Hand-over after the customer visit: 1.5 kW AC servo motor

The customer is an automation brand that sells drives and motors as matched sets, with the motors made under contract. It needs a motor without brake for feed axes on packaging machines and small machine tools. Volume is 30,000 a year.

**Duty**
- 1.5 kW and 7.16 N m at 2,000 rpm; 3,000 rpm at most; 21.5 N m for 3 s.
- Their 220 V class drive gives 8.2 A continuously and 27 A for 3 s.
- Smooth at creep speed.
- Side load 686 N at the middle of the key, end load 343 N either way. Bearings to last 6,000 hours at full load and rated speed.
- Ambient up to 40 °C, coolant spray, gear oil against the front. IP67 with plugs mated.

**What it must fit**
- 130 mm square servo face: pilot 110 h7, 6 mm high, four 9 mm holes on 145 mm, bolted from the motor's side. Apart from the connectors, nothing outside the square.
- Shaft 22 h6, 55 mm out, 47 mm usable, key 8 x 7 x 36, M6 thread in the end.
- Existing cables: four-pin power plug, MIL-DTL-5015 size 18-10; ten-pin signal plug, for a socket with a 22 mm flange.
- Their drive reads 24-bit position within one turn, on a 5 V serial line.

**Limits**
- 155 mm behind the mounting face, 135 mm above the shaft's axis with transit protection on, 7 kg.
- Service staff change the position sensor without disturbing winding or bearings.
- Shaft and power socket must arrive clean, with protection that comes off by hand.

**Money and maker**
The aim is 150 dollars ex works without cables. The maker is a contract builder of small electric motors. It has no hand winders to spare, and the budget won't pay for a second tool for a part that nearly matches another.

---

**1. Turn the ratings into loads**

1,500 W at 209 rad/s is 7.16 N m; the peak is three times that. The side load acts 32 mm ahead of the mounting face. With bearing centres 13 and 98 mm behind it, the front bearing carries 686 × 130 / 85 = 1,049 N and the rear one 363 N.

**2. A wide, short rotor**

Torque grows with diameter squared times length. I take a rotor 79 mm across and 42 mm long. Rated torque then asks 7.16 / (2 × 0.000206 m³) = 17 kPa of shear at its surface, reasonable for an enclosed motor without a fan. A slimmer 60 mm rotor would need 42 × (79/60)² = 73 mm. That adds 31 mm to a 140 mm body and breaks the 155 mm limit.

**3. Wind each tooth before the ring exists**

- *Distributed winding, eight poles:* a coil spans about 38 mm, so its ends stand out some 24 mm. Mine take 11.5 mm in front and 17.5 mm behind, board and resin included. With the same room for the leads, the body would grow by some 20 mm, past the 155 mm limit.
- *One-piece ring with a coil on each tooth:* the slot opens only 1.8 mm at the bore, too little for a needle laying 0.8 mm wire.

So the stator is twelve separate teeth, 122 mm outside and 80 mm in the bore. A machine winds 78 turns on each, in six layers of thirteen. Neighbouring coils stay at least 2 mm apart. Every coil is wound alike; a ring-shaped board reverses half of them and makes the star. That removes hand winding and hand joining of coils.

**4. Match the winding to the drive**

Four coils a phase in two parallel paths give an estimated 34.7 V per 1,000 rpm. At 3,000 rpm that is 104 × 1.73 = 180 V between lines, which leaves the 220 V drive a margin. At 2,000 rpm, 3 × 69.4 V × 8.2 A / 209 = 8.2 N m with cold magnets. Copper loss when cold is 3 × 8.2² × 0.37 Ω = 75 W, which leaves through housing and flange.

Hot magnets set the number of turns. With 72 turns of 0.85 mm wire, the peak would take an estimated 28 A, 4% over the drive's 27 A, and 8.2 A would give only 7.0 N m, 2% short. With 78 the peak takes 28 × 72 / 78 = 25.8 A. The thirteenth turn in each layer asks for 0.8 mm wire.

**5. Smooth at creep speed**

Ten poles against twelve slots cog 60 times a turn, every 6°. Two rows of magnets stand 3° apart, half that period, so their main ripples oppose. One lamination makes both rows: its key tab sits 1.5° off a pole, and the second pack is turned over. The NdFeB magnets are glued to flats and bound with 0.3 mm of glass tape, which leaves a 0.5 mm running gap.

**6. Hold the stator when aluminium grows**

The stator is shrunk into the housing with 0.09 mm. Aluminium outgrows steel by about 0.0012 mm per kelvin on 122 mm, so that grip is gone near 95 °C. A 3 mm pin therefore keys them. Peak torque puts 21,500 / 61 = 352 N on its 1 × 8 mm flank in the housing, or 44 MPa.

**7. Fix the front bearing, float the rear**

The front bearing is a 6205. With 343 N outward and about 120 N of preload, its equivalent load is about 1.4 kN. Against a 14 kN rating that is 1,000 million turns, or 8,300 hours. A lighter 6005, rated 10.1 kN, gives about 3,100 hours and fails.

A front cover clamps the outer ring across a 0.2 mm gap, so ring tolerance can't loosen it. A circlip and a collar hold the inner ring. The circlip groove takes the inward 343 N on 41 mm², or 8 MPa; bending there is about 19 MPa, or 95 MPa with a harsh notch factor of 5. C45 endures some 250 MPa in rotating bending.

The rear 6204 slides against a wave washer. Straight in aluminium, its 47 mm seat would open by nearly 0.04 mm over 80 K and the ring would creep. It runs in a steel sleeve, pressed 0.08 mm tight.

**8. Castings that leave the corners to the bolts**

Flange, front cover, housing, rear shield, encoder cover and pedestal are A380 die castings. Iron would turn about 1.5 kg of castings into 4 kg and the motor into 8.5 kg. Milling the flange from plate would start with 1.3 kg of aluminium, mostly for swarf; the price aim rules that out. The body's corners are scalloped, so an M8 cap screw's 13 mm head reaches each hole from behind. Four M5 × 75 screws in the side lobes tie shield, housing and flange together.

**9. A position sensor behind its own cover**

A bought 24-bit encoder sits on a 1:10 taper, drawn on by one screw. A 0.3 mm spring plate stops its body turning but yields sideways, so misalignment loads its bearings with under 300 N per mm. Slots in the plate set its zero. Four cover screws give access; winding and shaft bearings stay closed.

**10. Water, oil and leads**

Four O-rings close the round joints, three flat gaskets the connector seats, and an FKM lip seal the shaft. Its sprung lip faces the gear oil.

The power socket stands on a 25 mm pedestal that houses its solder cups. Three phase leads of 1.5 mm² drop through a bush and run outside a guard wall to a keyed plug on the board. The earth lead has its own screw in the rear shield. The signal lead has a loop, so its cover can be lifted.

**Making**

- Castings: die cast and cored; only seats, joint faces, coil rooms and holes are machined. Pilot and front bearing seat are turned in one holding, and so are the stator seat and both housing mouths.
- Laminations: stamped from 0.5 mm M400-50A and interlocked in the die. The same die pierces the last sheet of each pack, so no second tool is needed.
- Shaft: C45, turned, milled, hardened at the seal track and ground between centres. Sleeve: turned from S355 tube.
- Winding caps: moulded PPS-GF40, both kinds in one mould with a cavity for each. Slot liners: die-cut PET film; the aramid paper facing that class F needs isn't in the model yet. Board: etched FR4.
- Balance and spring plates: stamped stainless steel. Gaskets: die-cut nitrile. Transit caps: moulded PP and LDPE.
- Bought: encoder, bearings, magnets, seals, connectors, screws and pins.

**Assembly**

1. Fit each tooth with caps, pins and liners; wind it. Join twelve, laser-weld the outside seams, solder the board, pot.
2. Lower the stator and its pin into the heated housing.
3. Press the front balance plate and both rotor packs on, glue the magnets, press on the rear plate, wind the band, balance, fit the rear bearing.
4. Clamp the front bearing in the flange and press the rotor in on the bench, away from the stator's pull. Add circlip and seal.
5. Guide this unit into the stator between centres.
6. Build the rear shield with sleeve, pedestal and leads; plug in, close, tighten the tie screws.
7. Fit encoder and cover, then key, label and caps.

For deeper service, encoder and tie screws come off and the rotor leaves forward with the flange, again between centres.

**Check against the brief**

- 1.5 kW, 7.16 N m at 2,000 rpm: 8.2 N m by calculation when cold, and by the peak's 24 A cold and 25.8 A hot 8.2 × 24 / 25.8 = 7.6 N m when hot. Not shown: the 6% margin rests on estimates and leaves out iron loss and seal drag. Both are to be worked out; hot torque and continuous heating at 40 °C to be tested.
- 3,000 rpm: the winding's own 180 V leaves a margin below 220 V, but the inductive drop has yet to be calculated; to be tested under load.
- 21.5 N m at 27 A: estimated at 24 A cold and 25.8 A hot. A 4% margin is within the estimates' error, so this stays open until saturation with hot magnets is calculated; to be tested hot. More turns would help but eat the voltage margin.
- Creep smoothness: to be tested.
- Shaft loads: met, 95 MPa at the notched groove against about 250. Bearing life: met, 8,300 hours calculated against 6,000.
- IP67 and oil: to be tested.
- Mounting face, square, shaft and power plug: met, as drawn: 130 mm square, pilot 110 h7 × 6, four 9 mm holes on 145; shaft 22 h6 × 55, key 8 × 7 × 36, M6; insert 18-10. Signal plug: ten pins and 22 mm flange met; the customer must confirm pin pattern and keying. Drive's position signal: resolution and supply met by the bought encoder; its protocol is to be tested with the drive.
- Length: met, 140 mm of 155. Height: met, 120 mm of 135 with its cap. Mass: met, about 6 kg of 7.
- Sensor change: access met. A 1:10 taper locks itself and the hub has no jacking thread, so one must be added; freeing the hub from its taper is to be tested. Hand-removed transit caps: to be tested, estimated 10 to 30 N.
- No hand winding: met. No second tool for a near match: met. The laminations share their dies. The two winding caps can't be one part, since the rear one, 17 mm high with its peg, would hit the flange in front. One mould carries a cavity for each, as every motor takes twelve of both; whether the two fill evenly has to be tested.
- 150 dollars: not costed; to be priced at 30,000 a year before release. Cored castings, machine-wound teeth and shared lamination dies serve it.

Still open: the hot stator relies on its pin and retaining compound, which must be proved under reversing peak torque at full heat. A trade-off I accept: the jacking holes lift only the front cover with its seal, not the rotor.

design.py (build123d, millimetres) builds the pieces and their assembly, and ends with product, the parts list, where each made piece names the folder of its shop programs. Its other words: bodies: what moves as one, the first standing still; joins: how the copies of a body hold; joints: a tree, each at 0 in the pose drawn; flexible: thin and springy; cables: drawn only; order: each copy with the way it comes from, and how far; show: about six seconds of the product at work; stands: false if it is held, hung or bolted down; mounted: what a wall, door or bench holds; in_place: wound, tied or threaded where it sits; carries: the load of its use; yearly: how many are made in a year; spec: the ratings, loads, sizes and flows of such a product; drives: what moves each axis; tools: tool points with their payload; tolerances: datums, sizes and fits that matter, by piece. Part 1 of 2:

FILE: design.py
"""AC servo motor, 1.5 kW, 130 mm frame, without brake: 7.16 N m at 2,000 rpm, ten poles, twelve slots.

Round pieces are built about z, which is the shaft and points to the rear, with y up.
A station (..._AT) is a distance behind the mounting face. Turned faces are listed as (radius, z).
"""
from functools import cache
from math import cos, hypot, pi, radians, sin, tan

from build123d import *


# Mounting face of the 130 mm servo frame: pilot 110 h7, four holes of 9 on 145
FRAME, FRAME_R, FLANGE_T, FLANGE_DRAFT = 130, 13, 12.5, 1.5
BOLT_CIRCLE, BOLT_HOLE = 145, 9
BOLT_BOSS_D, BOLT_ROOM_D = 16, 19.4  # for ISO 7089 M8 washers
PILOT_D, PILOT_H, PILOT_CHAMFER = 110, 6, 0.8
RECESS_D = 94
BODY_L = 140
HALF = FRAME / 2

# Common to the castings
STOCK = 0.6  # on faces that are machined
LEAD_IN = 0.4
SPIGOT_PLAY = 0.06  # off the diameter of the two covers' spigots, which carry no bearing
CORD, REBATE_W, REBATE_L = 1.5, 1.2, 2.1  # O-rings lie at a spigot's root, squeezed by a fifth
CORE_DRAFT, BLEND = 3, 1.5
DRILL_POINT = 140
PITCH = {3: 0.5, 4: 0.7, 5: 0.8, 6: 1}
CLEARANCE = {3: 3.4, 4: 4.5, 5: 5.5}

# Section of the body: its corners are scalloped for the mounting bolts
SCALLOP_AT, SCALLOP_R, LOBE_R = 42.5, 11, 3
TIE_XY, TAIL_CORE_XY, SPARE_XY, DOWEL_XY = (35, 57.5), (28, 59.6), (-32.5, 58.3), (-38.3, 54)
DOWEL_D, DOWEL_L, DOWEL_SLIP, DOWEL_HOLE_L = 3, 10, 3.2, 5.5
HOUSING_AT, SHIELD_AT, ENCODER_COVER_AT = 16.5, 74, 113
HOUSING_L, SHIELD_L = SHIELD_AT - HOUSING_AT, ENCODER_COVER_AT - SHIELD_AT
BODY_DRAFT, HOUSING_CORE_DRAFT = 0.7, 1.7
TIE_L, TIE_SEAT, TIE_THREAD, TIE_CORE_D, TAIL_CORE_D, SPARE_CORE_D = 75, 8, 11, 6, 3, 5.5
FRONT_ROOM_R, REAR_ROOM_R = 58.3, 59.3  # bored round the potted coil ends

# The housing's bore is cut in one holding. Its step stops the stator, and its two mouths centre flange and shield.
# The shrunk-in stator widens the mouths; the spigots are larger by as much, and so enter without play
FRONT_MOUTH_D, STRETCH = 120, 0.06

# Front cover
COVER_D, COVER_FACE, COVER_SEAT = 92, -5.5, 1
HUB_D = 52.5
POCKET_R, STEP_R, POCKET_DEPTH, POCKET_DRAFT, POCKET_CORNER, POCKET_BLEND = 42, 34.8, 2, 12, 1.4, 0.6
RIB_W, SCREW_RIB_W = 4.8, 14.5
COVER_CIRCLE, HEAD_RECESS, HEAD_SEAT = 80, 8.6, -1.2
JACK_CIRCLE, JACK_ANGLE, JACK_SINK_D = 78, 18, 3.6
COVER_THREAD = 8.7
SEAL_D, SEAL_W, WEB_BORE = 45, 7, 41

# Sealed bearings: bore, outside, width
FRONT_BEARING, REAR_BEARING, BALL_R = (25, 52, 15), (20, 47, 14), 3.9
FRONT_BEARING_AT, REAR_BEARING_AT = 5.5, 91
COLLAR_AT, WAVE_AT, WAVE_GAP = FRONT_BEARING_AT + FRONT_BEARING[2], REAR_BEARING_AT + REAR_BEARING[2], 2
# The front ring lies in the flange, in a J6 seat. Its screws draw the cover down over this gap, so that
# its nose clamps any ring from 14.88 to 15 wide
NIP, SEAT_PLAY = 0.2, 0.004
# The rear ring floats in a steel sleeve, whose fit in the shield lasts to 180 C and closes its bore to a sliding fit
SLEEVE_D, SLEEVE_GRIP, SLEEVE_PLAY, SLEEVE_LIP, SLEEVE_LIP_BORE = 52, 0.08, 0.05, 1.5, 39
SLEEVE_RELIEF, SLEEVE_RELIEF_L = 0.2, 6  # it stands free where the shield's floor stiffens the hub, so that its bore closes evenly

# Two parallel paths, in star: 0.37 ohm and 34.7 V per 1,000 rpm a phase
SLOTS, SHEET, LAYERS = 12, 0.5, 84
STACK_AT, STACK_L = 25.5, SHEET * LAYERS
STACK_END = STACK_AT + STACK_L
STATOR_D, STATOR_BORE, SHRINK = 122, 80, 0.09
TOOTH_W, YOKE_Y, NECK_Y, TIP_W, TIP_SLOPE, SLOT_R = 10, 54.5, 42.5, 19, 24, 0.75
TONGUE_AT, TONGUE_R, WELD_GROOVE_R = 58.7, 0.9, 0.6
STATOR_PIN_R, STATOR_PIN_L, STATOR_PIN_ANGLE = 60.5, 8, 60  # it keys the stator to the housing, and carries the peak torque at 45 MPa
DIMPLE_D, DIMPLE_H, DIMPLE_GRIP = 1.6, 0.25, 0.02  # half-sheared pegs, by which the die locks each sheet to the last
TOOTH_DIMPLES = [(0, 46), (9, 57.3), (-9, 57.3)]
PEG_Y, PEG_L, PEG_W, PEG_H, PEG_PLAY = 56.4, 4, 2, 2.5, 0.15
CAP_H, CAP_WALL, CAP_W, CAP_R, CHEEK_R, DRUM_H, DRUM_R = 10.5, 1.5, 23, 58.2, 56.8, 4.5, 2
FILM, LINER_W, LINER_LAP, LINER_TIP = 0.25, 13, 3, 4.6  # 3.25 of creepage from the wire to the core
WIRE_D, ROWS, ROW_PITCH, COIL_BUILD = 0.8, 13, 0.875, 5.2
# The terminal cap: start and finish leave through a slot each and are wrapped round a pin; a post with a peg carries the board
PIN_X, PIN_Y, PIN_D, PIN_L, PIN_SEAT, PIN_GRIP, WRAP_H = 5, 55.9, 1.2, 11, 5, 0.01, 1.7
WIRE_SLOT_X, WIRE_SLOT_W, PIN_BLOCK_W, PIN_BLOCK_Y, POST_H = 2.5, 1.2, 13.6, 57.3, 13.5
BOARD_PEG_Y, BOARD_PEG_D, BOARD_PEG_H = 55.7, 1.6, 3.5
BOARD_AT, BOARD_T, BOARD_D, BOARD_BORE = STACK_END + POST_H, 1.6, 115.6, 82
PIN_HOLE, PEG_HOLE, HEADER_HOLE = 1.6, 1.8, 1.8
POTTING_FRONT_R, POTTING_COVER, POTTING_OVER_BOARD = 57, 1, 2.4
# Keyed header on the board, two by two ways with one left empty. It opens upward, at the side of the shaft
HEADER_XY, HEADER_W, HEADER_L, HEADER_FOOT, HEADER_PITCH, HEADER_TAIL = (-48, -13.3), 13, 18, 2.6, 5.7, 1.5
POWER_PLUG_W, POWER_PLUG_L, POWER_PLUG_IN = 10.6, 19, 8

# Rotor: north and south magnets in turn, magnetic gap 0.8, running gap 0.5
POLES, SKEW = 10, 3
CORE_BORE, CORE_FLAT, CORE_RIB, CORE_HOLE, CORE_HOLE_R = 28, 35, 1, 7, 23
CORE_DIMPLE_R = 27
CORE_KEY_W, CORE_KEY_FLOOR, CORE_KEY_PLAY = 4, 12.4, 0.1  # the shaft's groove for the laminations' tabs
MAGNET_W, MAGNET_T, MAGNET_EDGE, GLUE_LINE = 20, 4.15, 1.5, 0.05
ROTOR_R, BAND_T, PLATE_T = CORE_FLAT + GLUE_LINE + MAGNET_T, 0.3, 1.5

# Shaft end 22 h6 with an M6 centre thread; the key is DIN 6885 form A, one size above that standard's for this shaft
SHAFT_D, SHAFT_OUT, SHAFT_END_L, END_THREAD = 22, 55, 47, 12
KEY_W, KEY_H, KEY_L, KEY_DEPTH, KEY_FROM_TIP = 8, 7, 36, 4, 5
KEY_GRIP = 0.03  # keyway P9
KEY_ANGLE = -22
SHOULDER_AT, KEY_AT = SHAFT_END_L - SHAFT_OUT, KEY_FROM_TIP + KEY_L / 2 - SHAFT_OUT
TRACK_D, CLIP_GROOVE_D, CLIP_GROOVE_W, CLIP_T = 24.96, 23.9, 1.3, 1.2  # DIN 471
COLLAR_D, BACK_D, NECK_D, RELIEF = 32, 26, 14, 0.4
END_PLAY, BEARING_GRIP = 0.006, 0.007  # on the shaft's diameter: the middles of h6 and k5
CORE_GRIP, PLATE_GRIP = 0.035, 0.06  # press fits of the packs, which stay elastic, and of the plates that hold them
TAPER_AT, TAPER_L, TAPER_D, TAPER_THREAD = 115, 10, 9.25, 10  # 1:10 encoder taper
CORE_END = STACK_END + PLATE_T
CORE_KEY_FROM, CORE_KEY_TO = STACK_AT - 0.5, REAR_BEARING_AT + 3

# Rear shield, from its joint face
SHIELD_SPIGOT, SHIELD_FLOOR, SHIELD_BACK, SHIELD_HUB_R, SHIELD_HOLE = 5, 34.5, 38.5, 30, 16  # the spigot ends 1.5 short of the stack
SHIELD_HUB_END, SHIELD_ROOM_END, SHIELD_RIB_H, SEAT_RING_R, BACK_SPIGOT = REAR_BEARING_AT - SHIELD_AT - 1, 13, 6, 49, 4
SMALL_SPIGOT_D = 70
GUARD_R, GUARD_T, GUARD_END, GUARD_DRAFT = 39, 1.8, 9.5, 2  # a wall that enters the potting's bore, and shuts the leads off from the rotor
CUP_R, CUP_DRAFT, FLAT_W, TOP_Y, LEAD_WAY_D = 62.8, 1, 44, 64, 16
EARTH_XY, EARTH_SEAT, EARTH_THREAD, EARTH_TURN = (45, 19), 23, 8.5, 120

# Encoder and its cover
ENCODER_AT, ENCODER_D, ENCODER_H, ENCODER_HUB_D, ENCODER_WEB = ENCODER_COVER_AT + BACK_SPIGOT, 44, 14, 14, 3
ENCODER_PAD_D, ENCODER_PAD_H = 5.8, 1
SPRING_T, SPRING_BORE, SPRING_INNER, SPRING_OUTER, SPRING_THREAD = 0.3, 16, 19, 28.5, 7
SPRING_TAB, SPRING_FOOT, SPRING_SLOT = 7, 10, 6
SPRING_W, ARM_W, ARM_GAP, ARM_ROOT, ARM_END = 48.6, 1.6, 1.2, 15, 18.5
SOCKET_XY, PLUG = (4, -13), (8, 9, 3.6)
CAN_L, CAN_R, CAN_END, CAN_TOP, CAN_PAD_W, CAN_DRAFT = BODY_L - ENCODER_COVER_AT, 38.5, 2.5, 42, 25, 1.2
CAN_CIRCLE, EAR_D, EAR_T, CAN_THREAD = 87, 10, 5, 8.5
SIGNAL_AT, SIGNAL_FLANGE, SIGNAL_FLANGE_T, SIGNAL_HOLES, SIGNAL_WAY_D = 126, 22, 3, 16, 13

# Waterproof power receptacle on its pedestal: MIL-DTL-5015 shell 18, insert 18-10
POWER_AT, POWER_FLANGE, POWER_FLANGE_T, POWER_HOLES, POWER_D, POWER_H = 93.5, 35, 3, 27, 28.6, 19
CONTACT_R, CUP_END, POWER_BARREL, RECEPTACLE_THREAD = 5.6, 13, 25.4, 5
PEDESTAL_W, PEDESTAL_R, PEDESTAL_H, PEDESTAL_DRAFT = 37.6, 4, 25, 0.9
PEDESTAL_ROOM, PEDESTAL_FLOOR, PEDESTAL_SPIGOT, PEDESTAL_WAY, PEDESTAL_LAND_D, PEDESTAL_CIRCLE = 31, 3, 3, 12.7, 28.4, 22
BUSH_BORE, BUSH_HEAD_D, BUSH_HEAD_T, BUSH_BARB, BUSH_NOSE = 9.5, 14.7, 1.6, 0.35, 2.7  # snap bush for a half-inch hole
GASKET_T, GASKET_GAP = 1, 0.8  # free and fitted
PEDESTAL_Y = TOP_Y + GASKET_GAP
POWER_Y, SIGNAL_Y = PEDESTAL_Y + PEDESTAL_H + GASKET_GAP, CAN_TOP + GASKET_GAP

# Shipping caps
SHAFT_CAP_WALL = 0.8
SKIRT_D, SKIRT_T, SKIRT_RIM, SKIRT_RISE, LOBE_TIP, SHAFT_CAP_DRAFT = 40.5, 0.9, 1.2, 2, 19, 0.9
GATE_DIMPLE_D, GATE_DIMPLE_DEPTH = 2.4, 0.1
# Their bores are clear of shaft and shell. Three ribs grip, away from the stiff closed end, and let go at 10 to 30 N
CAP_PLAY, SHAFT_CAP_GRIP, DUST_CAP_GRIP, CAP_RIB_R, CAP_RIB_FROM, CAP_RIB_L = 0.1, 0.2, 0.3, 1, 5, 10
DUST_H, DUST_FOOT_D, DUST_NECK_D, DUST_RIM_D, DUST_RIM_T, DUST_TOP, TAB_R, TAB_T = 19, 31, 32.3, 34, 2, 1.5, 5, 1.5
LABEL = (40, 56, 0.1)


def slope(height, angle):
    return height * tan(radians(angle))


def polar(radius, angle):
    return radius * cos(radians(angle)), radius * sin(radians(angle))


def pinwheel(x, y):
    return [(x, y), (-y, x), (-x, -y), (y, -x)]


def turned(points, angle):
    c, s = polar(1, angle)
    return [(x * c - y * s, x * s + y * c) for x, y in points]


def corners(circle):
    return pinwheel(*polar(circle / 2, 45))


TIES, SPARE_LOBES = pinwheel(*TIE_XY), pinwheel(*SPARE_XY)
JACKS = [polar(JACK_CIRCLE / 2, JACK_ANGLE + turn) for turn in (0, 180)]
SPRING_FEET, SPRING_TABS = [(SPRING_OUTER, 0), (-SPRING_OUTER, 0)], [(0, SPRING_INNER), (0, -SPRING_INNER)]
POWER_SCREWS, SIGNAL_SCREWS = pinwheel(POWER_HOLES / 2, POWER_HOLES / 2), pinwheel(SIGNAL_HOLES / 2, SIGNAL_HOLES / 2)
PEDESTAL_SCREWS = pinwheel(PEDESTAL_CIRCLE / 2, 0)  # inside the gasket, since their threads go through
TOOTH_TURNS = [360 / SLOTS * k for k in range(SLOTS)]
CORE_DIMPLES = [polar(CORE_DIMPLE_R, 720 / POLES * k + 180 / POLES) for k in range(POLES // 2)]
COIL_PINS, STATOR_PIN_XY = [(PIN_X, PIN_Y), (-PIN_X, PIN_Y)], polar(STATOR_PIN_R, STATOR_PIN_ANGLE)  # start and finish
HEADER_WAYS = [(x * HEADER_PITCH / 2, y * HEADER_PITCH / 2) for x, y in ((-1, -1), (-1, 1), (1, 1))]  # U, V, W
ROW_TURNS = (KEY_ANGLE - SKEW / 2, KEY_ANGLE + SKEW / 2)


def outline(points, plane=Plane.XY):
    """A face through (x, y) or (x, y, corner radius)."""
    with BuildSketch() as face:
        Polygon(*[p[:2] for p in points], align=None)
        for x, y, radius in (p for p in points if len(p) > 2):
            fillet(face.vertices().sort_by_distance((x, y, 0))[0], radius)
    flat = face.face()
    return plane * (flat if flat.normal_at().Z > 0 else -flat)


def section(points):
    """A half section through (radius, z), to revolve about z."""
    return outline(points, Plane.XZ)


def taper(d, start, end, draft=CORE_DRAFT):
    """A boss or core pin, d across at its free end and wider toward its start."""
    way = Plane((0, 0, start), z_dir=(0, 0, 1 if end > start else -1))
    return Solid.make_cone(d / 2 + slope(abs(end - start), draft), d / 2, abs(end - start), way)


def tap_depths(size, thread):
    """Core drill and depth to its point, for a blind thread of that length."""
    drill = size - PITCH[size]
    return drill, thread + 2 * PITCH[size] + slope(drill / 2, 90 - DRILL_POINT / 2)


def drilled(d, depth):
    """A blind hole from z = 0 down to its point."""
    rim = slope(d / 2, 90 - DRILL_POINT / 2) - depth
    return Solid.revolve(section([(0, 0), (d / 2, 0), (d / 2, rim), (0, -depth)]), 360, Axis.Z)


def tapped(size, thread):
    """A blind thread from z = 0 down."""
    return drilled(*tap_depths(size, thread)).fuse(Solid.make_cylinder(size / 2, thread, Plane.XY.offset(-thread)))


def on(z, points, way=1):
    """Places on the face at z, which looks to the rear (1) or to the front (-1)."""
    return [Location((x, y, z), (0 if way > 0 else 180, 0, 0)) for x, y in points]


def seal_mouth(r, z, way):
    """The mouth of a bore of radius r in the face at z, with its O-ring rebate; way is the bore's direction."""
    wide = r + REBATE_W
    return [(wide + 0.3, z), (wide, z + way * 0.3), (wide, z + way * REBATE_L), (r + 0.3, z + way * REBATE_L), (r, z + way * (REBATE_L + 0.3))]


def spigot(d, root, end):
    """A spigot from its end to its root."""
    r, way = d / 2, 1 if root > end else -1
    return [(r - LEAD_IN, end), (r, end + way * LEAD_IN), (r, root)]


def body_section(z, inset=0.0):
    with BuildSketch() as face:
        flat, notch = HALF - inset, SCALLOP_AT - inset
        Rectangle(2 * flat, 2 * notch)
        Rectangle(2 * notch, 2 * flat)
        fillet(face.vertices().sort_by(SortBy.DISTANCE)[:4], SCALLOP_R + inset)
        fillet(face.vertices().sort_by(SortBy.DISTANCE)[-8:], LOBE_R - inset)
    return Plane.XY.offset(z) * face.face()


def level_edges(part, z, r0=0, r1=FRAME):
    """The edges that lie at the height z, between two radii."""
    level = part.edges().filter_by(lambda e: all(abs(e.position_at(t).Z - z) < 1e-4 for t in (0, 0.5, 1)))
    return level.filter_by(lambda e: r0 < hypot(e.position_at(0.5).X, e.position_at(0.5).Y) < r1)


def rib(r0, r1, root, top, width=2.5):
    """A radial rib along x, narrowest at its top."""
    foot = width / 2 + slope(abs(top - root), CORE_DRAFT)
    return Solid.extrude(outline([(-foot, root), (foot, root), (width / 2, top), (-width / 2, top)], Plane.YZ.offset(r0)), (r1 - r0, 0, 0))


# ---------------------------------------------------------------- castings

FLANGE_FLOOR, FLANGE_RIB_END, FLANGE_BOSS_END, FLANGE_END = 5, 12, 12.9, 22.5
FLANGE_HUB_R, FLANGE_HUB_END, SHOULDER_BORE, FLANGE_GROOVE_W, FLANGE_GROOVE_FLOOR, LOBE_CORE_FLOOR = 30, 23, 45.6, 2.4, -2, 4
EAR_WEB, PIN_CORE_FLOOR, CORNER_CORE_XY, WALL_CORE_XY, WALL_CORE_W = 6.5, 6.5, (37.5, 51.9), (19, 61), 3.4
FIXED_R, FLANGE_SEAT = (FRONT_BEARING[1] + SEAT_PLAY) / 2, COVER_SEAT + NIP
FLANGE_FACE = [(FRAME * 0.7, 0), (PILOT_D / 2 - 0.01, 0), (PILOT_D / 2 - 0.01, PILOT_CHAMFER - PILOT_H), (PILOT_D / 2 - PILOT_CHAMFER, -PILOT_H)]
FLANGE_BORE = [(RECESS_D / 2 + LEAD_IN, -PILOT_H), (RECESS_D / 2, LEAD_IN - PILOT_H), (RECESS_D / 2, FLANGE_SEAT),
               *seal_mouth(FIXED_R, FLANGE_SEAT, 1), (FIXED_R, COLLAR_AT), (SHOULDER_BORE / 2 - 1, COLLAR_AT)]
FLANGE_BACK = [(FRONT_ROOM_R - 2, FLANGE_END), *spigot(FRONT_MOUTH_D + STRETCH, HOUSING_AT, FLANGE_END), (FRAME * 0.62, HOUSING_AT)]
FLANGE_ROOM = [(FRONT_ROOM_R + 0.3, FLANGE_END), (FRONT_ROOM_R, FLANGE_END - 0.3), (FRONT_ROOM_R, FLANGE_BOSS_END + 0.6), (FRONT_ROOM_R - 1.5, FLANGE_BOSS_END)]


@cache
def flange_casting():
    end, face, seat, shoulder = FLANGE_END + STOCK, HOUSING_AT + STOCK, FLANGE_SEAT - STOCK, COLLAR_AT - STOCK
    pilot, recess, collar, groove = PILOT_D / 2 + STOCK, RECESS_D / 2 - STOCK, FRONT_MOUTH_D / 2 + STOCK, (PILOT_D + RECESS_D) / 4
    with BuildPart() as flange:
        with BuildSketch(Plane.XY.offset(-STOCK)):
            Rectangle(FRAME + 10, FRAME + 10)
        extrude(amount=EAR_WEB + STOCK)
        extrude(body_section(-STOCK), amount=face + STOCK, taper=FLANGE_DRAFT)
        with Locations(corners(BOLT_CIRCLE)):  # each bolt's boss stands free of the wall, so that its washer lies flat
            add(taper(BOLT_ROOM_D, face, EAR_WEB, FLANGE_DRAFT), mode=Mode.SUBTRACT)
            add(taper(BOLT_BOSS_D, 0, FLANGE_T, FLANGE_DRAFT))
        with BuildSketch(Plane.XY.offset(-STOCK)):
            RectangleRounded(FRAME, FRAME, FRAME_R)
        extrude(amount=face + STOCK, taper=FLANGE_DRAFT, mode=Mode.INTERSECT)
        # Pilot in front, spigot behind
        revolve(section([(0, -PILOT_H), (pilot - 0.2, -PILOT_H), (pilot, -STOCK, 0.8), (pilot + 2, -STOCK), (collar + 1.5, face),
                         (collar, face, 0.8), (collar - 0.2, end), (0, end)]), Axis.Z)
        # Recess and bearing seat
        revolve(section([(0, -PILOT_H), (recess + 0.2, -PILOT_H), (recess - 0.2, seat, 0.8), (FIXED_R - 0.3, seat), (FIXED_R - 1.1, shoulder, 0.8),
                         (SHOULDER_BORE / 2, shoulder), (SHOULDER_BORE / 2 - 0.2, FLANGE_HUB_END), (0, FLANGE_HUB_END)]), Axis.Z, mode=Mode.SUBTRACT)
        # The room round the bearing's hub, with a groove that cores the pilot
        half, lean = FLANGE_GROOVE_W / 2, slope(FLANGE_FLOOR - FLANGE_GROOVE_FLOOR, CORE_DRAFT + 1)
        revolve(section([(0, FLANGE_HUB_END), (FLANGE_HUB_R - 0.4, FLANGE_HUB_END, 1), (FLANGE_HUB_R + 0.4, FLANGE_FLOOR, BLEND),
                         (groove - half - lean, FLANGE_FLOOR, 1), (groove - half, FLANGE_GROOVE_FLOOR, 1), (groove + half, FLANGE_GROOVE_FLOOR, 1),
                         (groove + half + lean, FLANGE_FLOOR, 1), (FRONT_ROOM_R - 1.1, FLANGE_FLOOR, BLEND), (FRONT_ROOM_R - 0.3, end), (0, end)]),
                Axis.Z, mode=Mode.SUBTRACT)
        # Ribs, and bosses for the cover's screws
        with PolarLocations(0, 8):
            add(rib(FLANGE_HUB_R - 2, FRONT_ROOM_R + 1, FLANGE_FLOOR - 1, FLANGE_RIB_END, 3))
            add(rib(groove - 3, groove + 3, FLANGE_GROOVE_FLOOR - 1, FLANGE_RIB_END, 3))
        with Locations(corners(COVER_CIRCLE)):
            add(taper(8.5, FLANGE_FLOOR - 1, FLANGE_BOSS_END))
        # Cored lobes and holes
        with Locations(SPARE_LOBES):
            add(taper(SPARE_CORE_D, face, LOBE_CORE_FLOOR), mode=Mode.SUBTRACT)
        with BuildSketch(Plane.XY.offset(face)):
            for side, near in ((1, TAIL_CORE_XY), (-1, SPARE_XY)):
                for a, b in zip(pinwheel(side * WALL_CORE_XY[0], WALL_CORE_XY[1]), pinwheel(*near)):
                    SlotCenterPoint((Vector(a) + Vector(b)) / 2, a, WALL_CORE_W)
        extrude(amount=PIN_CORE_FLOOR - face, taper=2, mode=Mode.SUBTRACT)
        with Locations(TIES + pinwheel(*CORNER_CORE_XY)):
            add(taper(TAIL_CORE_D, face, PIN_CORE_FLOOR, 2), mode=Mode.SUBTRACT)
        with Locations(pinwheel(*DOWEL_XY)):
            add(taper(DOWEL_D - 0.5, face, PIN_CORE_FLOOR, 1.5), mode=Mode.SUBTRACT)
        with Locations(corners(BOLT_CIRCLE)):
            add(taper(BOLT_HOLE - 1.4, FLANGE_T, -STOCK, 2), mode=Mode.SUBTRACT)
    return flange.part


def make_flange():
    with BuildPart() as flange:
        add(flange_casting())
        revolve(section([*FLANGE_FACE, (FLANGE_FACE[-1][0], -9), (FLANGE_FACE[0][0], -9)]), Axis.Z, mode=Mode.SUBTRACT)
        revolve(section([(0, -PILOT_H), *FLANGE_BORE, (0, COLLAR_AT)]), Axis.Z, mode=Mode.SUBTRACT)
        revolve(section([*FLANGE_BACK, (FLANGE_BACK[-1][0], 30), (FLANGE_BACK[0][0], 30)]), Axis.Z, mode=Mode.SUBTRACT)
        revolve(section([*FLANGE_ROOM, (FLANGE_ROOM[-1][0], FLANGE_END)]), Axis.Z, mode=Mode.SUBTRACT)
        with Locations(corners(BOLT_CIRCLE)):
            Cylinder(BOLT_HOLE / 2, 3 * FLANGE_T, mode=Mode.SUBTRACT)
        with Locations(on(FLANGE_SEAT, corners(COVER_CIRCLE), -1)):
            add(tapped(4, COVER_THREAD), mode=Mode.SUBTRACT)
        with Locations(on(HOUSING_AT, TIES)):
            add(tapped(5, TIE_THREAD), mode=Mode.SUBTRACT)
        with Locations(on(HOUSING_AT, [DOWEL_XY])):
            add(drilled(DOWEL_SLIP, DOWEL_HOLE_L + 1), mode=Mode.SUBTRACT)
    return flange.part


SEAL_SEAT = COVER_FACE + SEAL_W
COVER_BACK = [(WEB_BORE / 2 - 1, FRONT_BEARING_AT), *spigot(FRONT_BEARING[1] - SPIGOT_PLAY, COVER_SEAT, FRONT_BEARING_AT), (COVER_D / 2 + 6, COVER_SEAT)]
COVER_SEAL_BORE = [(SEAL_D / 2 + 0.3, -PILOT_H), (SEAL_D / 2, 0.7 - PILOT_H), (SEAL_D / 2, SEAL_SEAT), (WEB_BORE / 2 - 1.5, SEAL_SEAT)]


def pocket_outline(z, outer, inset):
    """One of the eight pockets, between a plain rib along x and a screw rib."""
    with BuildSketch() as face:
        Circle(outer)
        Circle(HUB_D / 2 + 0.55 + inset, mode=Mode.SUBTRACT)
        with Locations((0, RIB_W / 2 + inset)):
            Rectangle(COVER_D, COVER_D, align=Align.MIN, mode=Mode.INTERSECT)
        with Locations(Location(polar(SCREW_RIB_W / 2 + inset, -45), 45)):
            Rectangle(COVER_D, COVER_D, align=(Align.MIN, Align.MAX), mode=Mode.INTERSECT)
        fillet(face.vertices(), POCKET_CORNER)
    return Plane.XY.offset(z) * face.face()


def cover_pocket():
    lean, floor = slope(POCKET_DEPTH, POCKET_DRAFT), COVER_FACE + POCKET_DEPTH
    with BuildPart() as pocket:
        extrude(pocket_outline(COVER_FACE, POCKET_R, 0), amount=POCKET_DEPTH, taper=POCKET_DRAFT)
        fillet(level_edges(pocket, floor), POCKET_BLEND)
        extrude(pocket_outline(floor, STEP_R, lean + POCKET_BLEND), amount=POCKET_DEPTH, taper=POCKET_DRAFT / 2)
        fillet(level_edges(pocket, floor + POCKET_DEPTH), POCKET_BLEND)
    return pocket.part


@cache
def front_cover_casting():
    back, end, nose = COVER_SEAT + STOCK, FRONT_BEARING_AT + STOCK, FRONT_BEARING[1] / 2
    with BuildPart() as cover:
        revolve(section([
            (SEAL_D / 2 - 0.3, -PILOT_H), (HUB_D / 2 - 0.4, -PILOT_H), (HUB_D / 2, COVER_FACE), (COVER_D / 2 - 0.4, COVER_FACE), (COVER_D / 2, COVER_FACE + 0.4), (COVER_D / 2 + 0.25, back),
            (nose + STOCK, back, 0.8), (nose + 0.3, end), (WEB_BORE / 2, end), (WEB_BORE / 2 - 0.3, SEAL_SEAT - STOCK), (SEAL_D / 2 - 0.8, SEAL_SEAT - STOCK, 0.8)]), Axis.Z)
        pocket = cover_pocket()
        with PolarLocations(0, 4):
            add([pocket, pocket.mirror(Plane.XZ)], mode=Mode.SUBTRACT)
        with Locations(corners(COVER_CIRCLE)):
            add(taper(HEAD_RECESS - 0.4, COVER_FACE, HEAD_SEAT), mode=Mode.SUBTRACT)
        fillet(level_edges(cover, COVER_FACE, HUB_D / 2 + 0.1, COVER_D / 2 - 1), POCKET_BLEND)  # the ribs' edges
    return cover.part


def make_front_cover():
    with BuildPart() as cover:
        add(front_cover_casting())
        revolve(section([*COVER_BACK, (COVER_BACK[-1][0], 9), (COVER_BACK[0][0], 9)]), Axis.Z, mode=Mode.SUBTRACT)
        revolve(section([(0, -PILOT_H), *COVER_SEAL_BORE, (0, SEAL_SEAT)]), Axis.Z, mode=Mode.SUBTRACT)
        with Locations(corners(COVER_CIRCLE)):
            Cylinder(CLEARANCE[4] / 2, 10, mode=Mode.SUBTRACT)
        with Locations(JACKS):  # M3, to jack the cover out
            Cylinder(3 / 2, 12, mode=Mode.SUBTRACT)
        with Locations(on(COVER_FACE + POCKET_DEPTH, JACKS, -1)):
            add(taper(JACK_SINK_D - 2, 0, -1, 45), mode=Mode.SUBTRACT)
    return cover.part


HOUSING_STEP = STACK_AT - HOUSING_AT
HOUSING_MOUTH, HOUSING_FRONT_MOUTH = seal_mouth(STATOR_D / 2, HOUSING_L, -1), seal_mouth(FRONT_MOUTH_D / 2, 0, 1)
HOUSING_BORE = [*HOUSING_MOUTH, (STATOR_D / 2, HOUSING_STEP), (FRONT_MOUTH_D / 2, HOUSING_STEP)]
KEYWAY_L = SHIELD_AT - STACK_END + STATOR_PIN_L + 0.2


def tie_channel(z, wider):
    """The drop-shaped channel of a tie screw, which keeps its lobe's walls even."""
    head, tail, r0, r1 = Vector(TIE_XY), Vector(TAIL_CORE_XY), TIE_CORE_D / 2 + wider, TAIL_CORE_D / 2 + wider
    way, lean = (head - tail).normalized(), (r0 - r1) / (head - tail).length
    left, right = (way.rotate(Axis.Z, 90) * side * (1 - lean**2) ** 0.5 - way * lean for side in (1, -1))
    with BuildSketch() as face:
        with BuildLine():
            nose = ThreePointArc(*(head + v * r0 for v in (left, way, right)))
            back = ThreePointArc(*(tail + v * r1 for v in (right, -way, left)))
            Line(nose @ 1, back @ 0)
            Line(back @ 1, nose @ 0)
        make_face()
    return Plane.XY.offset(z) * face.face()


@cache
def housing_casting():
    middle = HOUSING_L / 2
    with BuildPart() as housing:
        extrude(body_section(HOUSING_L + STOCK), amount=HOUSING_L + 2 * STOCK, dir=(0, 0, -1), taper=BODY_DRAFT)
        for end, draft in ((-STOCK, CORE_DRAFT), (HOUSING_L + STOCK, HOUSING_CORE_DRAFT - 0.2)):  # the bore's cores meet at its step, the others in the middle
            add(taper(FRONT_MOUTH_D - 1.4, end, HOUSING_STEP, draft), mode=Mode.SUBTRACT)
            with Locations(SPARE_LOBES):
                add(taper(SPARE_CORE_D, end, middle, HOUSING_CORE_DRAFT), mode=Mode.SUBTRACT)
            channel = loft([tie_channel(middle, 0), tie_channel(end, slope(middle, HOUSING_CORE_DRAFT))], ruled=True, mode=Mode.PRIVATE)
            with PolarLocations(0, 4):
                add(channel, mode=Mode.SUBTRACT)
    return housing.part


def make_housing():
    with BuildPart() as housing:
        add(housing_casting())
        revolve(section([(0, -2), (FRAME, -2), (FRAME, 0), *HOUSING_FRONT_MOUTH, *HOUSING_BORE[::-1], (FRAME, HOUSING_L), (FRAME, HOUSING_L + 2), (0, HOUSING_L + 2)]),
                Axis.Z, mode=Mode.SUBTRACT)
        with Locations(on(0, [DOWEL_XY], -1) + on(HOUSING_L, [DOWEL_XY])):
            add(drilled(DOWEL_D, DOWEL_HOLE_L + 1), mode=Mode.SUBTRACT)
        with BuildSketch(Plane.XY.offset(HOUSING_L)):  # keyway for the stator's pin, within the O-ring's rebate
            with Locations(STATOR_PIN_XY):
                Circle(DOWEL_D / 2)
        extrude(amount=-KEYWAY_L, mode=Mode.SUBTRACT)
    return housing.part


SLEEVE_SEAT, SHIELD_END = WAVE_AT + WAVE_GAP + SLEEVE_LIP - SHIELD_AT, SHIELD_L + BACK_SPIGOT
SHIELD_FACE = [(REAR_ROOM_R - 2, -SHIELD_SPIGOT), *spigot(STATOR_D + STRETCH, 0, -SHIELD_SPIGOT), (FRAME * 0.62, 0)]
SHIELD_ROOM = [(REAR_ROOM_R + 0.3, -SHIELD_SPIGOT), (REAR_ROOM_R, 0.3 - SHIELD_SPIGOT), (REAR_ROOM_R, SHIELD_ROOM_END - 0.6), (REAR_ROOM_R - 1.5, SHIELD_ROOM_END)]
SHIELD_BORE = [(SLEEVE_D / 2 + LEAD_IN, SHIELD_HUB_END), (SLEEVE_D / 2, SHIELD_HUB_END + LEAD_IN), (SLEEVE_D / 2, SLEEVE_SEAT), (SLEEVE_D / 2 - 6, SLEEVE_SEAT)]
SHIELD_REAR = [(SPRING_OUTER - 6, SHIELD_END), *spigot(SMALL_SPIGOT_D - SPIGOT_PLAY, SHIELD_L, SHIELD_END), (SEAT_RING_R + 2, SHIELD_L)]
SHIELD_TOP = Plane((0, TOP_Y, POWER_AT - SHIELD_AT), x_dir=(1, 0, 0), z_dir=(0, 1, 0))


@cache
def rear_shield_casting():
    nose, end, small = -SHIELD_SPIGOT - STOCK, SHIELD_END + STOCK, SMALL_SPIGOT_D / 2
    with BuildPart() as shield:
        with BuildSketch(Plane.XY.offset(-STOCK)) as cup:  # round, with four flats that carry on those of the housing
            Circle(CUP_R)
            Rectangle(FRAME, FLAT_W)
            Rectangle(FLAT_W, FRAME)
            fillet(cup.vertices().filter_by(lambda v: FLAT_W / 2 - 0.1 < min(abs(v.X), abs(v.Y)) < FLAT_W / 2 + 0.1), 2.5)
        extrude(amount=SHIELD_BACK + STOCK, taper=CUP_DRAFT)
        fillet(shield.faces().sort_by(Axis.Z)[-1].edges(), 1.5)
        extrude(body_section(-STOCK), amount=TIE_SEAT + STOCK, taper=CUP_DRAFT)
        revolve(section([(0, nose), (STATOR_D / 2 + 0.3, nose), (STATOR_D / 2 + 0.5, -STOCK, 0.6), (CUP_R - 0.3, -STOCK), (0, 0)]), Axis.Z)
        # Seat and spigot of the encoder cover, and the spring plate's feet
        revolve(section([(small - 3.8, SHIELD_BACK, 0.8), (small - 5, SHIELD_BACK), (small, SHIELD_BACK - 1), (SEAT_RING_R + 2, SHIELD_BACK),
                         (SEAT_RING_R + 0.3, SHIELD_BACK, 0.8), (SEAT_RING_R, SHIELD_L + STOCK), (small + STOCK, SHIELD_L + STOCK, 0.8),
                         (small + 0.3, end), (small - 3.5, end)]), Axis.Z)
        with Locations(SPRING_FEET):
            add(taper(7.5, SHIELD_BACK, end))
        # The room for the coil ends and the leads, round the guard wall and the bearing's hub
        seat, lean = SLEEVE_D / 2, slope(SHIELD_FLOOR - GUARD_END, GUARD_DRAFT)
        revolve(section([(0, nose), (REAR_ROOM_R - 0.2, nose), (REAR_ROOM_R - 1.3, SHIELD_FLOOR, 3),
                         (GUARD_R + lean, SHIELD_FLOOR, BLEND), (GUARD_R, GUARD_END, 0.8), (GUARD_R - GUARD_T, GUARD_END, 0.8), (GUARD_R - GUARD_T - lean, SHIELD_FLOOR, BLEND),
                         (SHIELD_HUB_R + 0.5, SHIELD_FLOOR, BLEND), (SHIELD_HUB_R - 0.3, SHIELD_HUB_END, 1),
                         (seat - 0.3, SHIELD_HUB_END), (seat - 1.1, SLEEVE_SEAT - STOCK, 0.8), (seat - 4.5, SLEEVE_SEAT - STOCK),
                         (seat - 5, SLEEVE_SEAT + 0.8), (SHIELD_HOLE / 2 + 0.3, SLEEVE_SEAT + 0.8), (SHIELD_HOLE / 2, SHIELD_BACK), (0, SHIELD_BACK)]),
                Axis.Z, mode=Mode.SUBTRACT)
        with Locations([Rot(0, 0, turn) for turn in (0, 45, 135, 180, 225, 270, 315)]):
            add(rib(SHIELD_HUB_R - 2, REAR_ROOM_R + 0.5, SHIELD_FLOOR + 1, SHIELD_FLOOR - SHIELD_RIB_H))
        with Locations(corners(CAN_CIRCLE)):
            add(taper(8.5, SHIELD_FLOOR + 1, SHIELD_FLOOR - 9))
        with PolarLocations(0, 4, 45):
            add(rib(GUARD_R - 1, CAN_CIRCLE / 2, SHIELD_FLOOR + 1, SHIELD_FLOOR - 9, 7))
        with Locations(EARTH_XY):
            add(taper(9, SHIELD_FLOOR + 1, EARTH_SEAT))
        with Locations(TIES):
            add(taper(CLEARANCE[5], -STOCK, TIE_SEAT), mode=Mode.SUBTRACT)
    return shield.part


def make_rear_shield():
    with BuildPart() as shield:
        add(rear_shield_casting())
        revolve(section([*SHIELD_FACE, (SHIELD_FACE[-1][0], -9), (SHIELD_FACE[0][0], -9)]), Axis.Z, mode=Mode.SUBTRACT)
        revolve(section([*SHIELD_ROOM, (SHIELD_ROOM[-1][0], -SHIELD_SPIGOT)]), Axis.Z, mode=Mode.SUBTRACT)
        revolve(section([(0, SHIELD_HUB_END), *SHIELD_BORE, (0, SLEEVE_SEAT)]), Axis.Z, mode=Mode.SUBTRACT)
        revolve(section([*SHIELD_REAR, (SHIELD_REAR[-1][0], SHIELD_END + 2), (SHIELD_REAR[0][0], SHIELD_END + 2)]), Axis.Z, mode=Mode.SUBTRACT)
        split(bisect_by=SHIELD_TOP, keep=Keep.BOTTOM)
        with Locations(SHIELD_TOP):
            add(taper(LEAD_WAY_D, 0, -LEAD_IN, 45), mode=Mode.SUBTRACT)
        with BuildSketch(SHIELD_TOP):
            Circle(LEAD_WAY_D / 2)
            with Locations(PEDESTAL_SCREWS):
                Circle(3 / 2)
        extrude(amount=-10, mode=Mode.SUBTRACT)
        with Locations(on(SHIELD_L, corners(CAN_CIRCLE))):
            add(tapped(4, CAN_THREAD), mode=Mode.SUBTRACT)
        with Locations(on(SHIELD_END, SPRING_FEET)):
            add(tapped(3, SPRING_THREAD), mode=Mode.SUBTRACT)
        with Locations(on(EARTH_SEAT, [EARTH_XY], -1)):
            add(tapped(4, EARTH_THREAD), mode=Mode.SUBTRACT)
        with Locations(on(0, [DOWEL_XY], -1)):
            add(drilled(DOWEL_SLIP, DOWEL_HOLE_L + 1), mode=Mode.SUBTRACT)
    return shield.part


SLEEVE_L, SLEEVE_R, FLOATING_R = SLEEVE_SEAT - SHIELD_HUB_END, (SLEEVE_D + SLEEVE_GRIP) / 2, (REAR_BEARING[1] + SLEEVE_PLAY) / 2
SLEEVE_FIT_L, SLEEVE_FREE_R = SLEEVE_L - SLEEVE_RELIEF_L, SLEEVE_R - SLEEVE_RELIEF
SLEEVE_OUTSIDE = [(SLEEVE_R - 0.3, 0), (SLEEVE_R, 0.3), (SLEEVE_R, SLEEVE_FIT_L), (SLEEVE_FREE_R, SLEEVE_FIT_L + 0.6),
                  (SLEEVE_FREE_R, SLEEVE_L - LEAD_IN), (SLEEVE_FREE_R - LEAD_IN, SLEEVE_L)]
SLEEVE_BORE = [(FLOATING_R + LEAD_IN, 0), (FLOATING_R, LEAD_IN), (FLOATING_R, SLEEVE_L - SLEEVE_LIP), (SLEEVE_LIP_BORE / 2, SLEEVE_L - SLEEVE_LIP),
               (SLEEVE_LIP_BORE / 2, SLEEVE_L)]


def make_bearing_sleeve():  # its lip takes the wave washer
    with BuildPart() as sleeve:
        revolve(section([*SLEEVE_OUTSIDE, *SLEEVE_BORE[::-1]]), Axis.Z)
    return sleeve.part


CAN_BORE = [*seal_mouth(SMALL_SPIGOT_D / 2, 0, 1), (SMALL_SPIGOT_D / 2, BACK_SPIGOT + 0.5), (SMALL_SPIGOT_D / 2 - 1, BACK_SPIGOT + 1.5)]
CAN_SEAT = Plane((0, CAN_TOP, SIGNAL_AT - ENCODER_COVER_AT), x_dir=(1, 0, 0), z_dir=(0, 1, 0))


@cache
def encoder_cover_casting():
    with BuildPart() as cover:
        with BuildSketch(Plane.XY.offset(-STOCK)) as wall:
            Circle(CAN_R)
            Rectangle(CAN_PAD_W + 2, CAN_TOP + 0.9, align=(Align.CENTER, Align.MIN))
            fillet(wall.vertices().filter_by(lambda v: v.Y > 1), 2)
        extrude(amount=CAN_L + STOCK, taper=CAN_DRAFT)
        fillet(cover.faces().sort_by(Axis.Z)[-1].edges(), 1.2)
        with BuildSketch(Plane.XY.offset(-STOCK)):
            with PolarLocations(CAN_CIRCLE / 2 - 3, 4, 45):
                SlotCenterToCenter(6, EAR_D)
        extrude(amount=EAR_T + STOCK, taper=CORE_DRAFT)
        r = SMALL_SPIGOT_D / 2 - 0.4
        revolve(section([(0, -STOCK), (r, -STOCK), (r - slope(CAN_L, 2), CAN_L - CAN_END, BLEND), (0, CAN_L - CAN_END)]), Axis.Z, mode=Mode.SUBTRACT)
    return cover.part


def make_encoder_cover():
    with BuildPart() as cover:
        add(encoder_cover_casting())
        revolve(section([(0, -2), (HALF, -2), (HALF, 0), *CAN_BORE, (0, CAN_BORE[-1][1])]), Axis.Z, mode=Mode.SUBTRACT)
        split(bisect_by=CAN_SEAT, keep=Keep.BOTTOM)
        with BuildSketch(CAN_SEAT):
            Circle(SIGNAL_WAY_D / 2)
        extrude(amount=-12, mode=Mode.SUBTRACT)
        with Locations([CAN_SEAT.location * Pos(x, y) for x, y in SIGNAL_SCREWS]):  # blind, so that no water passes the gasket
            add(tapped(3, RECEPTACLE_THREAD), mode=Mode.SUBTRACT)
        with Locations(corners(CAN_CIRCLE)):
            Cylinder(CLEARANCE[4] / 2, 3 * EAR_T, mode=Mode.SUBTRACT)
    return cover.part


@cache
def pedestal_casting():
    with BuildPart() as pedestal:
        with BuildSketch():
            RectangleRounded(PEDESTAL_W, PEDESTAL_W, PEDESTAL_R)
        extrude(amount=PEDESTAL_H, taper=PEDESTAL_DRAFT)
        fillet(pedestal.faces().sort_by(Axis.Z)[-1].edges(), 0.6)
        # An unpainted land earths it on the shield and limits the gasket's squeeze
        revolve(section([(0, 0), (PEDESTAL_LAND_D / 2, 0), (PEDESTAL_LAND_D / 2 - 0.1, -GASKET_GAP), (LEAD_WAY_D / 2 - 0.2, -GASKET_GAP, 0.5),
                         (LEAD_WAY_D / 2 - 0.3, -PEDESTAL_SPIGOT, 0.5), (0, -PEDESTAL_SPIGOT)]), Axis.Z)
        with BuildSketch(Plane.XY.offset(PEDESTAL_H)) as room:
            Rectangle(PEDESTAL_ROOM, PEDESTAL_ROOM)
            with Locations(POWER_SCREWS):
                Circle(3.8, mode=Mode.SUBTRACT)
            fillet(room.vertices(), 2)
        extrude(amount=PEDESTAL_FLOOR - PEDESTAL_H, taper=1.5, mode=Mode.SUBTRACT)
        fillet(level_edges(pedestal, PEDESTAL_FLOOR), 1)
        add(taper(PEDESTAL_WAY - 2 * STOCK, PEDESTAL_FLOOR, -PEDESTAL_SPIGOT, 4), mode=Mode.SUBTRACT)
    return pedestal.part


def make_pedestal():
    with BuildPart() as pedestal:
        add(pedestal_casting())
        Cylinder(PEDESTAL_WAY / 2, 3 * PEDESTAL_FLOOR, mode=Mode.SUBTRACT)
        with Locations(PEDESTAL_SCREWS):
            Cylinder(CLEARANCE[3] / 2, 3 * PEDESTAL_FLOOR, mode=Mode.SUBTRACT)
        with Locations(on(PEDESTAL_H, POWER_SCREWS)):
            add(tapped(3, RECEPTACLE_THREAD), mode=Mode.SUBTRACT)
    return pedestal.part


# ---------------------------------------------------------------- rotor


def shaft_profile(stock=0.0):
    """From the tip to the rear end; stock stands on the diameters that are ground."""
    end, track, front = (SHAFT_D - END_PLAY) / 2 + stock, TRACK_D / 2 + stock, (FRONT_BEARING[0] + BEARING_GRIP) / 2 + stock
    core, rear, cone = (CORE_BORE + CORE_GRIP) / 2 + stock, (REAR_BEARING[0] + BEARING_GRIP) / 2 + stock, TAPER_D / 2 + stock
    groove, collar_end = FRONT_BEARING_AT - CLIP_GROOVE_W, STACK_AT - PLATE_T
    return [(end - 1, -SHAFT_OUT), (end, 1 - SHAFT_OUT), (end, SHOULDER_AT), (track - 0.4, SHOULDER_AT), (track, SHOULDER_AT + 1), (track, groove),
            (front, FRONT_BEARING_AT), (front, COLLAR_AT), (COLLAR_D / 2, COLLAR_AT), (COLLAR_D / 2, collar_end),
            (core, collar_end), (core, CORE_END + 0.5), (BACK_D / 2, CORE_END + 3.5), (BACK_D / 2, REAR_BEARING_AT),
            (rear, REAR_BEARING_AT), (rear, WAVE_AT - 0.6), (rear - 0.6, WAVE_AT), (NECK_D / 2, WAVE_AT), (NECK_D / 2, TAPER_AT - 1),
            (cone + 0.05, TAPER_AT - 1), (cone - TAPER_L / 20, TAPER_AT + TAPER_L)]


# The circlip's groove, and reliefs for the grinding wheel: diameter, the flank that is a shoulder, and the side on which the groove lies
SHAFT_GROOVES = [(CLIP_GROOVE_D, FRONT_BEARING_AT, -1), (SHAFT_D - RELIEF, SHOULDER_AT, -1), (FRONT_BEARING[0] - RELIEF, COLLAR_AT, -1),
                 (REAR_BEARING[0] - RELIEF, REAR_BEARING_AT, 1)]

def make_shaft():
    with BuildPart() as shaft:
        revolve(section([(0, -SHAFT_OUT), *shaft_profile(), (0, TAPER_AT + TAPER_L)]), Axis.Z)
        for d, z, way in SHAFT_GROOVES:
            with BuildSketch(Plane.XY.offset(z)):
                Circle(COLLAR_D)
                Circle(d / 2, mode=Mode.SUBTRACT)
            extrude(amount=way * CLIP_GROOVE_W, mode=Mode.SUBTRACT)
        with BuildSketch(Plane.YZ.offset(SHAFT_D / 2 - KEY_DEPTH)):
            with Locations((0, KEY_AT)):
                SlotOverall(KEY_L, KEY_W - KEY_GRIP, rotation=90)
        extrude(amount=KEY_H, mode=Mode.SUBTRACT)
        with BuildSketch(Plane.YZ.offset(CORE_KEY_FLOOR)):
            with Locations((0, (CORE_KEY_FROM + CORE_KEY_TO) / 2)):
                SlotCenterToCenter(CORE_KEY_TO - CORE_KEY_FROM, CORE_KEY_W, rotation=90)
        extrude(amount=KEY_H, mode=Mode.SUBTRACT)
        for z, way, size, thread in ((-SHAFT_OUT, -1, 6, END_THREAD), (TAPER_AT + TAPER_L, 1, 4, TAPER_THREAD)):
            with Locations(on(z, [(0, 0)], way)):
                add(tapped(size, thread), mode=Mode.SUBTRACT)
                add(taper(size - 1, 0, -1.5, 30), mode=Mode.SUBTRACT)  # centre for turning and grinding
    return shaft.part


def interlocked(face, dimples):
    """A sheet with pegs above, and pits below that take the next sheet's pegs."""
    with BuildPart() as sheet:
        extrude(face, amount=SHEET, dir=(0, 0, 1))
        with BuildSketch(Plane.XY.offset(SHEET)):
            with Locations(dimples):
                Circle((DIMPLE_D + DIMPLE_GRIP) / 2)
        extrude(amount=DIMPLE_H)
        with BuildSketch():
            with Locations(dimples):
                Circle(DIMPLE_D / 2)
        extrude(amount=DIMPLE_H, mode=Mode.SUBTRACT)
    return sheet.part


def pierced(face, dimples):
    """The sheet that parts one pack from the next: it has holes in place of the pegs."""
    with BuildPart() as sheet:
        extrude(face, amount=SHEET, dir=(0, 0, 1))
        with Locations(dimples):
            Cylinder(DIMPLE_D / 2, 4 * SHEET, mode=Mode.SUBTRACT)
    return sheet.part


def core_outline():
    with BuildSketch() as face:
        Circle(CORE_FLAT / cos(pi / POLES) + CORE_RIB / 2)
        with PolarLocations(CORE_FLAT, POLES):  # a bed for each magnet, between two ribs
            Rectangle(MAGNET_T, MAGNET_W + 0.2, align=(Align.MIN, Align.CENTER), mode=Mode.SUBTRACT)
        with PolarLocations(CORE_HOLE_R, POLES):
            Circle(CORE_HOLE / 2, mode=Mode.SUBTRACT)
        Circle(CORE_BORE / 2, mode=Mode.SUBTRACT)
        # The tab lies half the skew off a pole, so that turning the second pack over skews it
        with PolarLocations(CORE_KEY_FLOOR + 2 * CORE_KEY_PLAY, 1, SKEW / 2):
            RectangleRounded(CORE_KEY_W, CORE_KEY_W - CORE_KEY_PLAY, 0.4, align=(Align.MIN, Align.CENTER))
    return face.face()


def make_rotor_lamination():
    return interlocked(core_outline(), CORE_DIMPLES)


def make_rotor_end_lamination():
    return pierced(core_outline(), CORE_DIMPLES)


def make_balance_plate():
    with BuildPart() as plate:
        with BuildSketch():
            Circle(ROTOR_R)
            Circle((CORE_BORE + CORE_GRIP - PLATE_GRIP) / 2, mode=Mode.SUBTRACT)
        extrude(amount=PLATE_T)
    return plate.part


def make_magnet():
    with BuildPart() as magnet:
        with BuildSketch():
            with BuildLine():
                w = MAGNET_W / 2
                Polyline((MAGNET_EDGE, w), (0, w), (0, -w), (MAGNET_EDGE, -w))
                ThreePointArc((MAGNET_EDGE, -w), (MAGNET_T, 0), (MAGNET_EDGE, w))
            make_face()
        extrude(amount=(STACK_L / 2 - GLUE_LINE * 2) / 2, both=True)
    return magnet.part


def make_band():
    with BuildPart() as band:
        with BuildSketch():
            Circle(ROTOR_R + BAND_T)
            Circle(ROTOR_R + 0.02, mode=Mode.SUBTRACT)
        extrude(amount=STACK_L + 2 * PLATE_T)
    return band.part


def make_key():
    with BuildPart() as key:
        with BuildSketch(Plane.YZ):
            SlotOverall(KEY_L - 0.1, KEY_W, rotation=90)
        extrude(amount=KEY_H)
        chamfer(key.faces().filter_by(Axis.X).edges(), 0.3)
    return key.part


# ---------------------------------------------------------------- stator

TIP_Y = NECK_Y - slope((TIP_W - TOOTH_W) / 2, TIP_SLOPE)


def mirrored(points):
    return [*points, *[(-x, *rest) for x, *rest in points[::-1]]]


def segment_outline():
    """One tooth with its piece of yoke, along y."""
    side = 180 / SLOTS
    with BuildSketch() as face:
        add(outline(mirrored([(TIP_W / 2, STATOR_BORE / 2 - 3), (TIP_W / 2, TIP_Y, 0.3), (TOOTH_W / 2, NECK_Y, SLOT_R), (TOOTH_W / 2, YOKE_Y, SLOT_R),
                              (slope(YOKE_Y, side), YOKE_Y), (slope(HALF, side), HALF)])))
        Circle((STATOR_D + SHRINK) / 2, mode=Mode.INTERSECT)
        Circle(STATOR_BORE / 2, mode=Mode.SUBTRACT)
        with Locations(polar(TONGUE_AT, 90 - side)):
            Circle(TONGUE_R - 0.02)
        with Locations(polar(TONGUE_AT, 90 + side)):
            Circle(TONGUE_R, mode=Mode.SUBTRACT)
        with PolarLocations(STATOR_D / 2, 2, 90 - side, 4 * side):  # room for the seams' beads
            Circle(WELD_GROOVE_R, mode=Mode.SUBTRACT)
        with Locations((0, STATOR_PIN_R)):  # the winder holds it by this groove, and one of the twelve takes the pin
            Circle(DOWEL_D / 2, mode=Mode.SUBTRACT)
        with Locations((0, PEG_Y)):
            SlotOverall(PEG_L, PEG_W, mode=Mode.SUBTRACT)
    return face.face()


def make_stator_lamination():
    return interlocked(segment_outline(), TOOTH_DIMPLES)


def make_stator_end_lamination():
    return pierced(segment_outline(), TOOTH_DIMPLES)


def inner_cheek():
    with BuildSketch() as face:
        add(outline(mirrored([(TIP_W / 2 - 0.4, STATOR_BORE / 2 - 3), (TIP_W / 2 - 0.4, TIP_Y + slope(0.4, TIP_SLOPE)), (TOOTH_W / 2, NECK_Y)])))
        Circle(STATOR_BORE / 2 + 0.4, mode=Mode.SUBTRACT)
    return face.face()


def outer_cheek():
    with BuildSketch() as face:
        with Locations((0, YOKE_Y)):
            Rectangle(CAP_W, 2 * CAP_WALL, align=(Align.CENTER, Align.MIN))
        Circle(CHEEK_R, mode=Mode.INTERSECT)
    return face.face()


def pin_block(width):
    return outline(mirrored([(width / 2, YOKE_Y + 0.1), (width / 2, PIN_BLOCK_Y)]))


def bobbin_end(inner_height):
    with BuildPart() as cap:
        # The drum that the wire runs over, between two cheeks
        drum = outline(mirrored([(TOOTH_W / 2, 0), (TOOTH_W / 2, DRUM_H, DRUM_R)]), Plane.XZ.offset(0.5 - NECK_Y))
        extrude(drum, amount=YOKE_Y - NECK_Y + 1, dir=(0, 1, 0))
        extrude(inner_cheek(), amount=inner_height, taper=0.6)
        extrude(outer_cheek(), amount=CAP_H, taper=0.6)
        # A foot over the yoke, with the peg that enters the stack
        with BuildSketch():
            with Locations((0, YOKE_Y + 0.5)):
                Rectangle(TOOTH_W, CAP_R - YOKE_Y - 1, align=(Align.CENTER, Align.MIN))
        extrude(amount=CAP_WALL, taper=2)
        with BuildSketch():
            with Locations((0, PEG_Y)):
                SlotOverall(PEG_L - PEG_PLAY, PEG_W - PEG_PLAY)
        extrude(amount=-PEG_H)
        chamfer(cap.faces().sort_by(Axis.Z)[0].edges(), 0.3)
        with BuildSketch():
            with Locations((0, (NECK_Y + YOKE_Y) / 2)):
                RectangleRounded(TOOTH_W - 2 * CAP_WALL - 0.6, YOKE_Y - NECK_Y - 1, 1)
        extrude(amount=DRUM_H - CAP_WALL, taper=8, mode=Mode.SUBTRACT)
    return cap.part


def make_tooth_cap():
    return bobbin_end(CAP_H)


# Where the wire leaves the winding: the start under the first layer, and the finish from the last
WIRE_EXITS = [(WIRE_SLOT_X, DRUM_H + 0.55), (-WIRE_SLOT_X, DRUM_H + COIL_BUILD - 0.55)]


def make_terminal_cap():  # the board lies on its post and its inner cheek
    with BuildPart() as cap:
        add(bobbin_end(POST_H))
        extrude(pin_block(PIN_BLOCK_W), amount=CAP_H, taper=0.6)
        extrude(pin_block(2 * WIRE_SLOT_X), amount=POST_H, taper=0.6)
        with Locations((0, BOARD_PEG_Y, POST_H)):
            Cone(BOARD_PEG_D / 2, BOARD_PEG_D / 2 - 0.05, BOARD_PEG_H, align=(Align.CENTER, Align.CENTER, Align.MIN))
        chamfer(cap.faces().sort_by(Axis.Z)[-1].edges(), 0.35)
        for x, z in WIRE_EXITS:
            with BuildSketch(Plane.XY.offset(z - 0.5)):
                with Locations((x, PIN_Y)):
                    Rectangle(WIRE_SLOT_W, 4 * CAP_WALL)
            extrude(amount=POST_H, taper=-0.6, mode=Mode.SUBTRACT)
        with BuildSketch(Plane.XY.offset(CAP_H)):
            with Locations(COIL_PINS):
                Circle((PIN_D - PIN_GRIP) / 2)
        extrude(amount=-PIN_SEAT, mode=Mode.SUBTRACT)
    return cap.part


def make_coil_pin():  # the knurl of its foot, which cuts its own seat in the cap, is not drawn
    with BuildPart() as pin:
        Cylinder(PIN_D / 2, PIN_L, align=(Align.CENTER, Align.CENTER, Align.MIN))
        chamfer(pin.edges().filter_by(GeomType.CIRCLE), 0.3)
    return pin.part


def liner_path(offset):
    """The slot's wall from the yoke's end to the tooth's tip, or the line that lies offset inside it."""
    (tx, ty), (nx, ny) = polar(LINER_TIP, -TIP_SLOPE), polar(offset, 90 - TIP_SLOPE)
    x, radius = TOOTH_W / 2 + offset, SLOT_R - offset
    return [(LINER_W, YOKE_Y - offset), (x, YOKE_Y - offset, radius), (x, NECK_Y + slope(offset, (90 - TIP_SLOPE) / 2), radius),
            (TOOTH_W / 2 + tx + nx, NECK_Y + ty + ny)]


@cache
def make_slot_liner():
    with BuildPart() as liner:
        extrude(outline(liner_path(0) + liner_path(FILM)[::-1]), amount=STACK_L / 2 + LINER_LAP, both=True)
    return liner.part


def coil_course(y, build):
    """The outline of the winding round tooth, liners and drums, in the plane at y."""
    with BuildSketch() as face:
        RectangleRounded(TOOTH_W + 2 * (FILM + build), STACK_L + 2 * (DRUM_H + build), DRUM_R + build)
    return Plane.XZ.offset(-y) * face.face()


COIL_Y, WRAP_R = YOKE_Y - FILM - ROWS * ROW_PITCH, PIN_D / 2 + WIRE_D
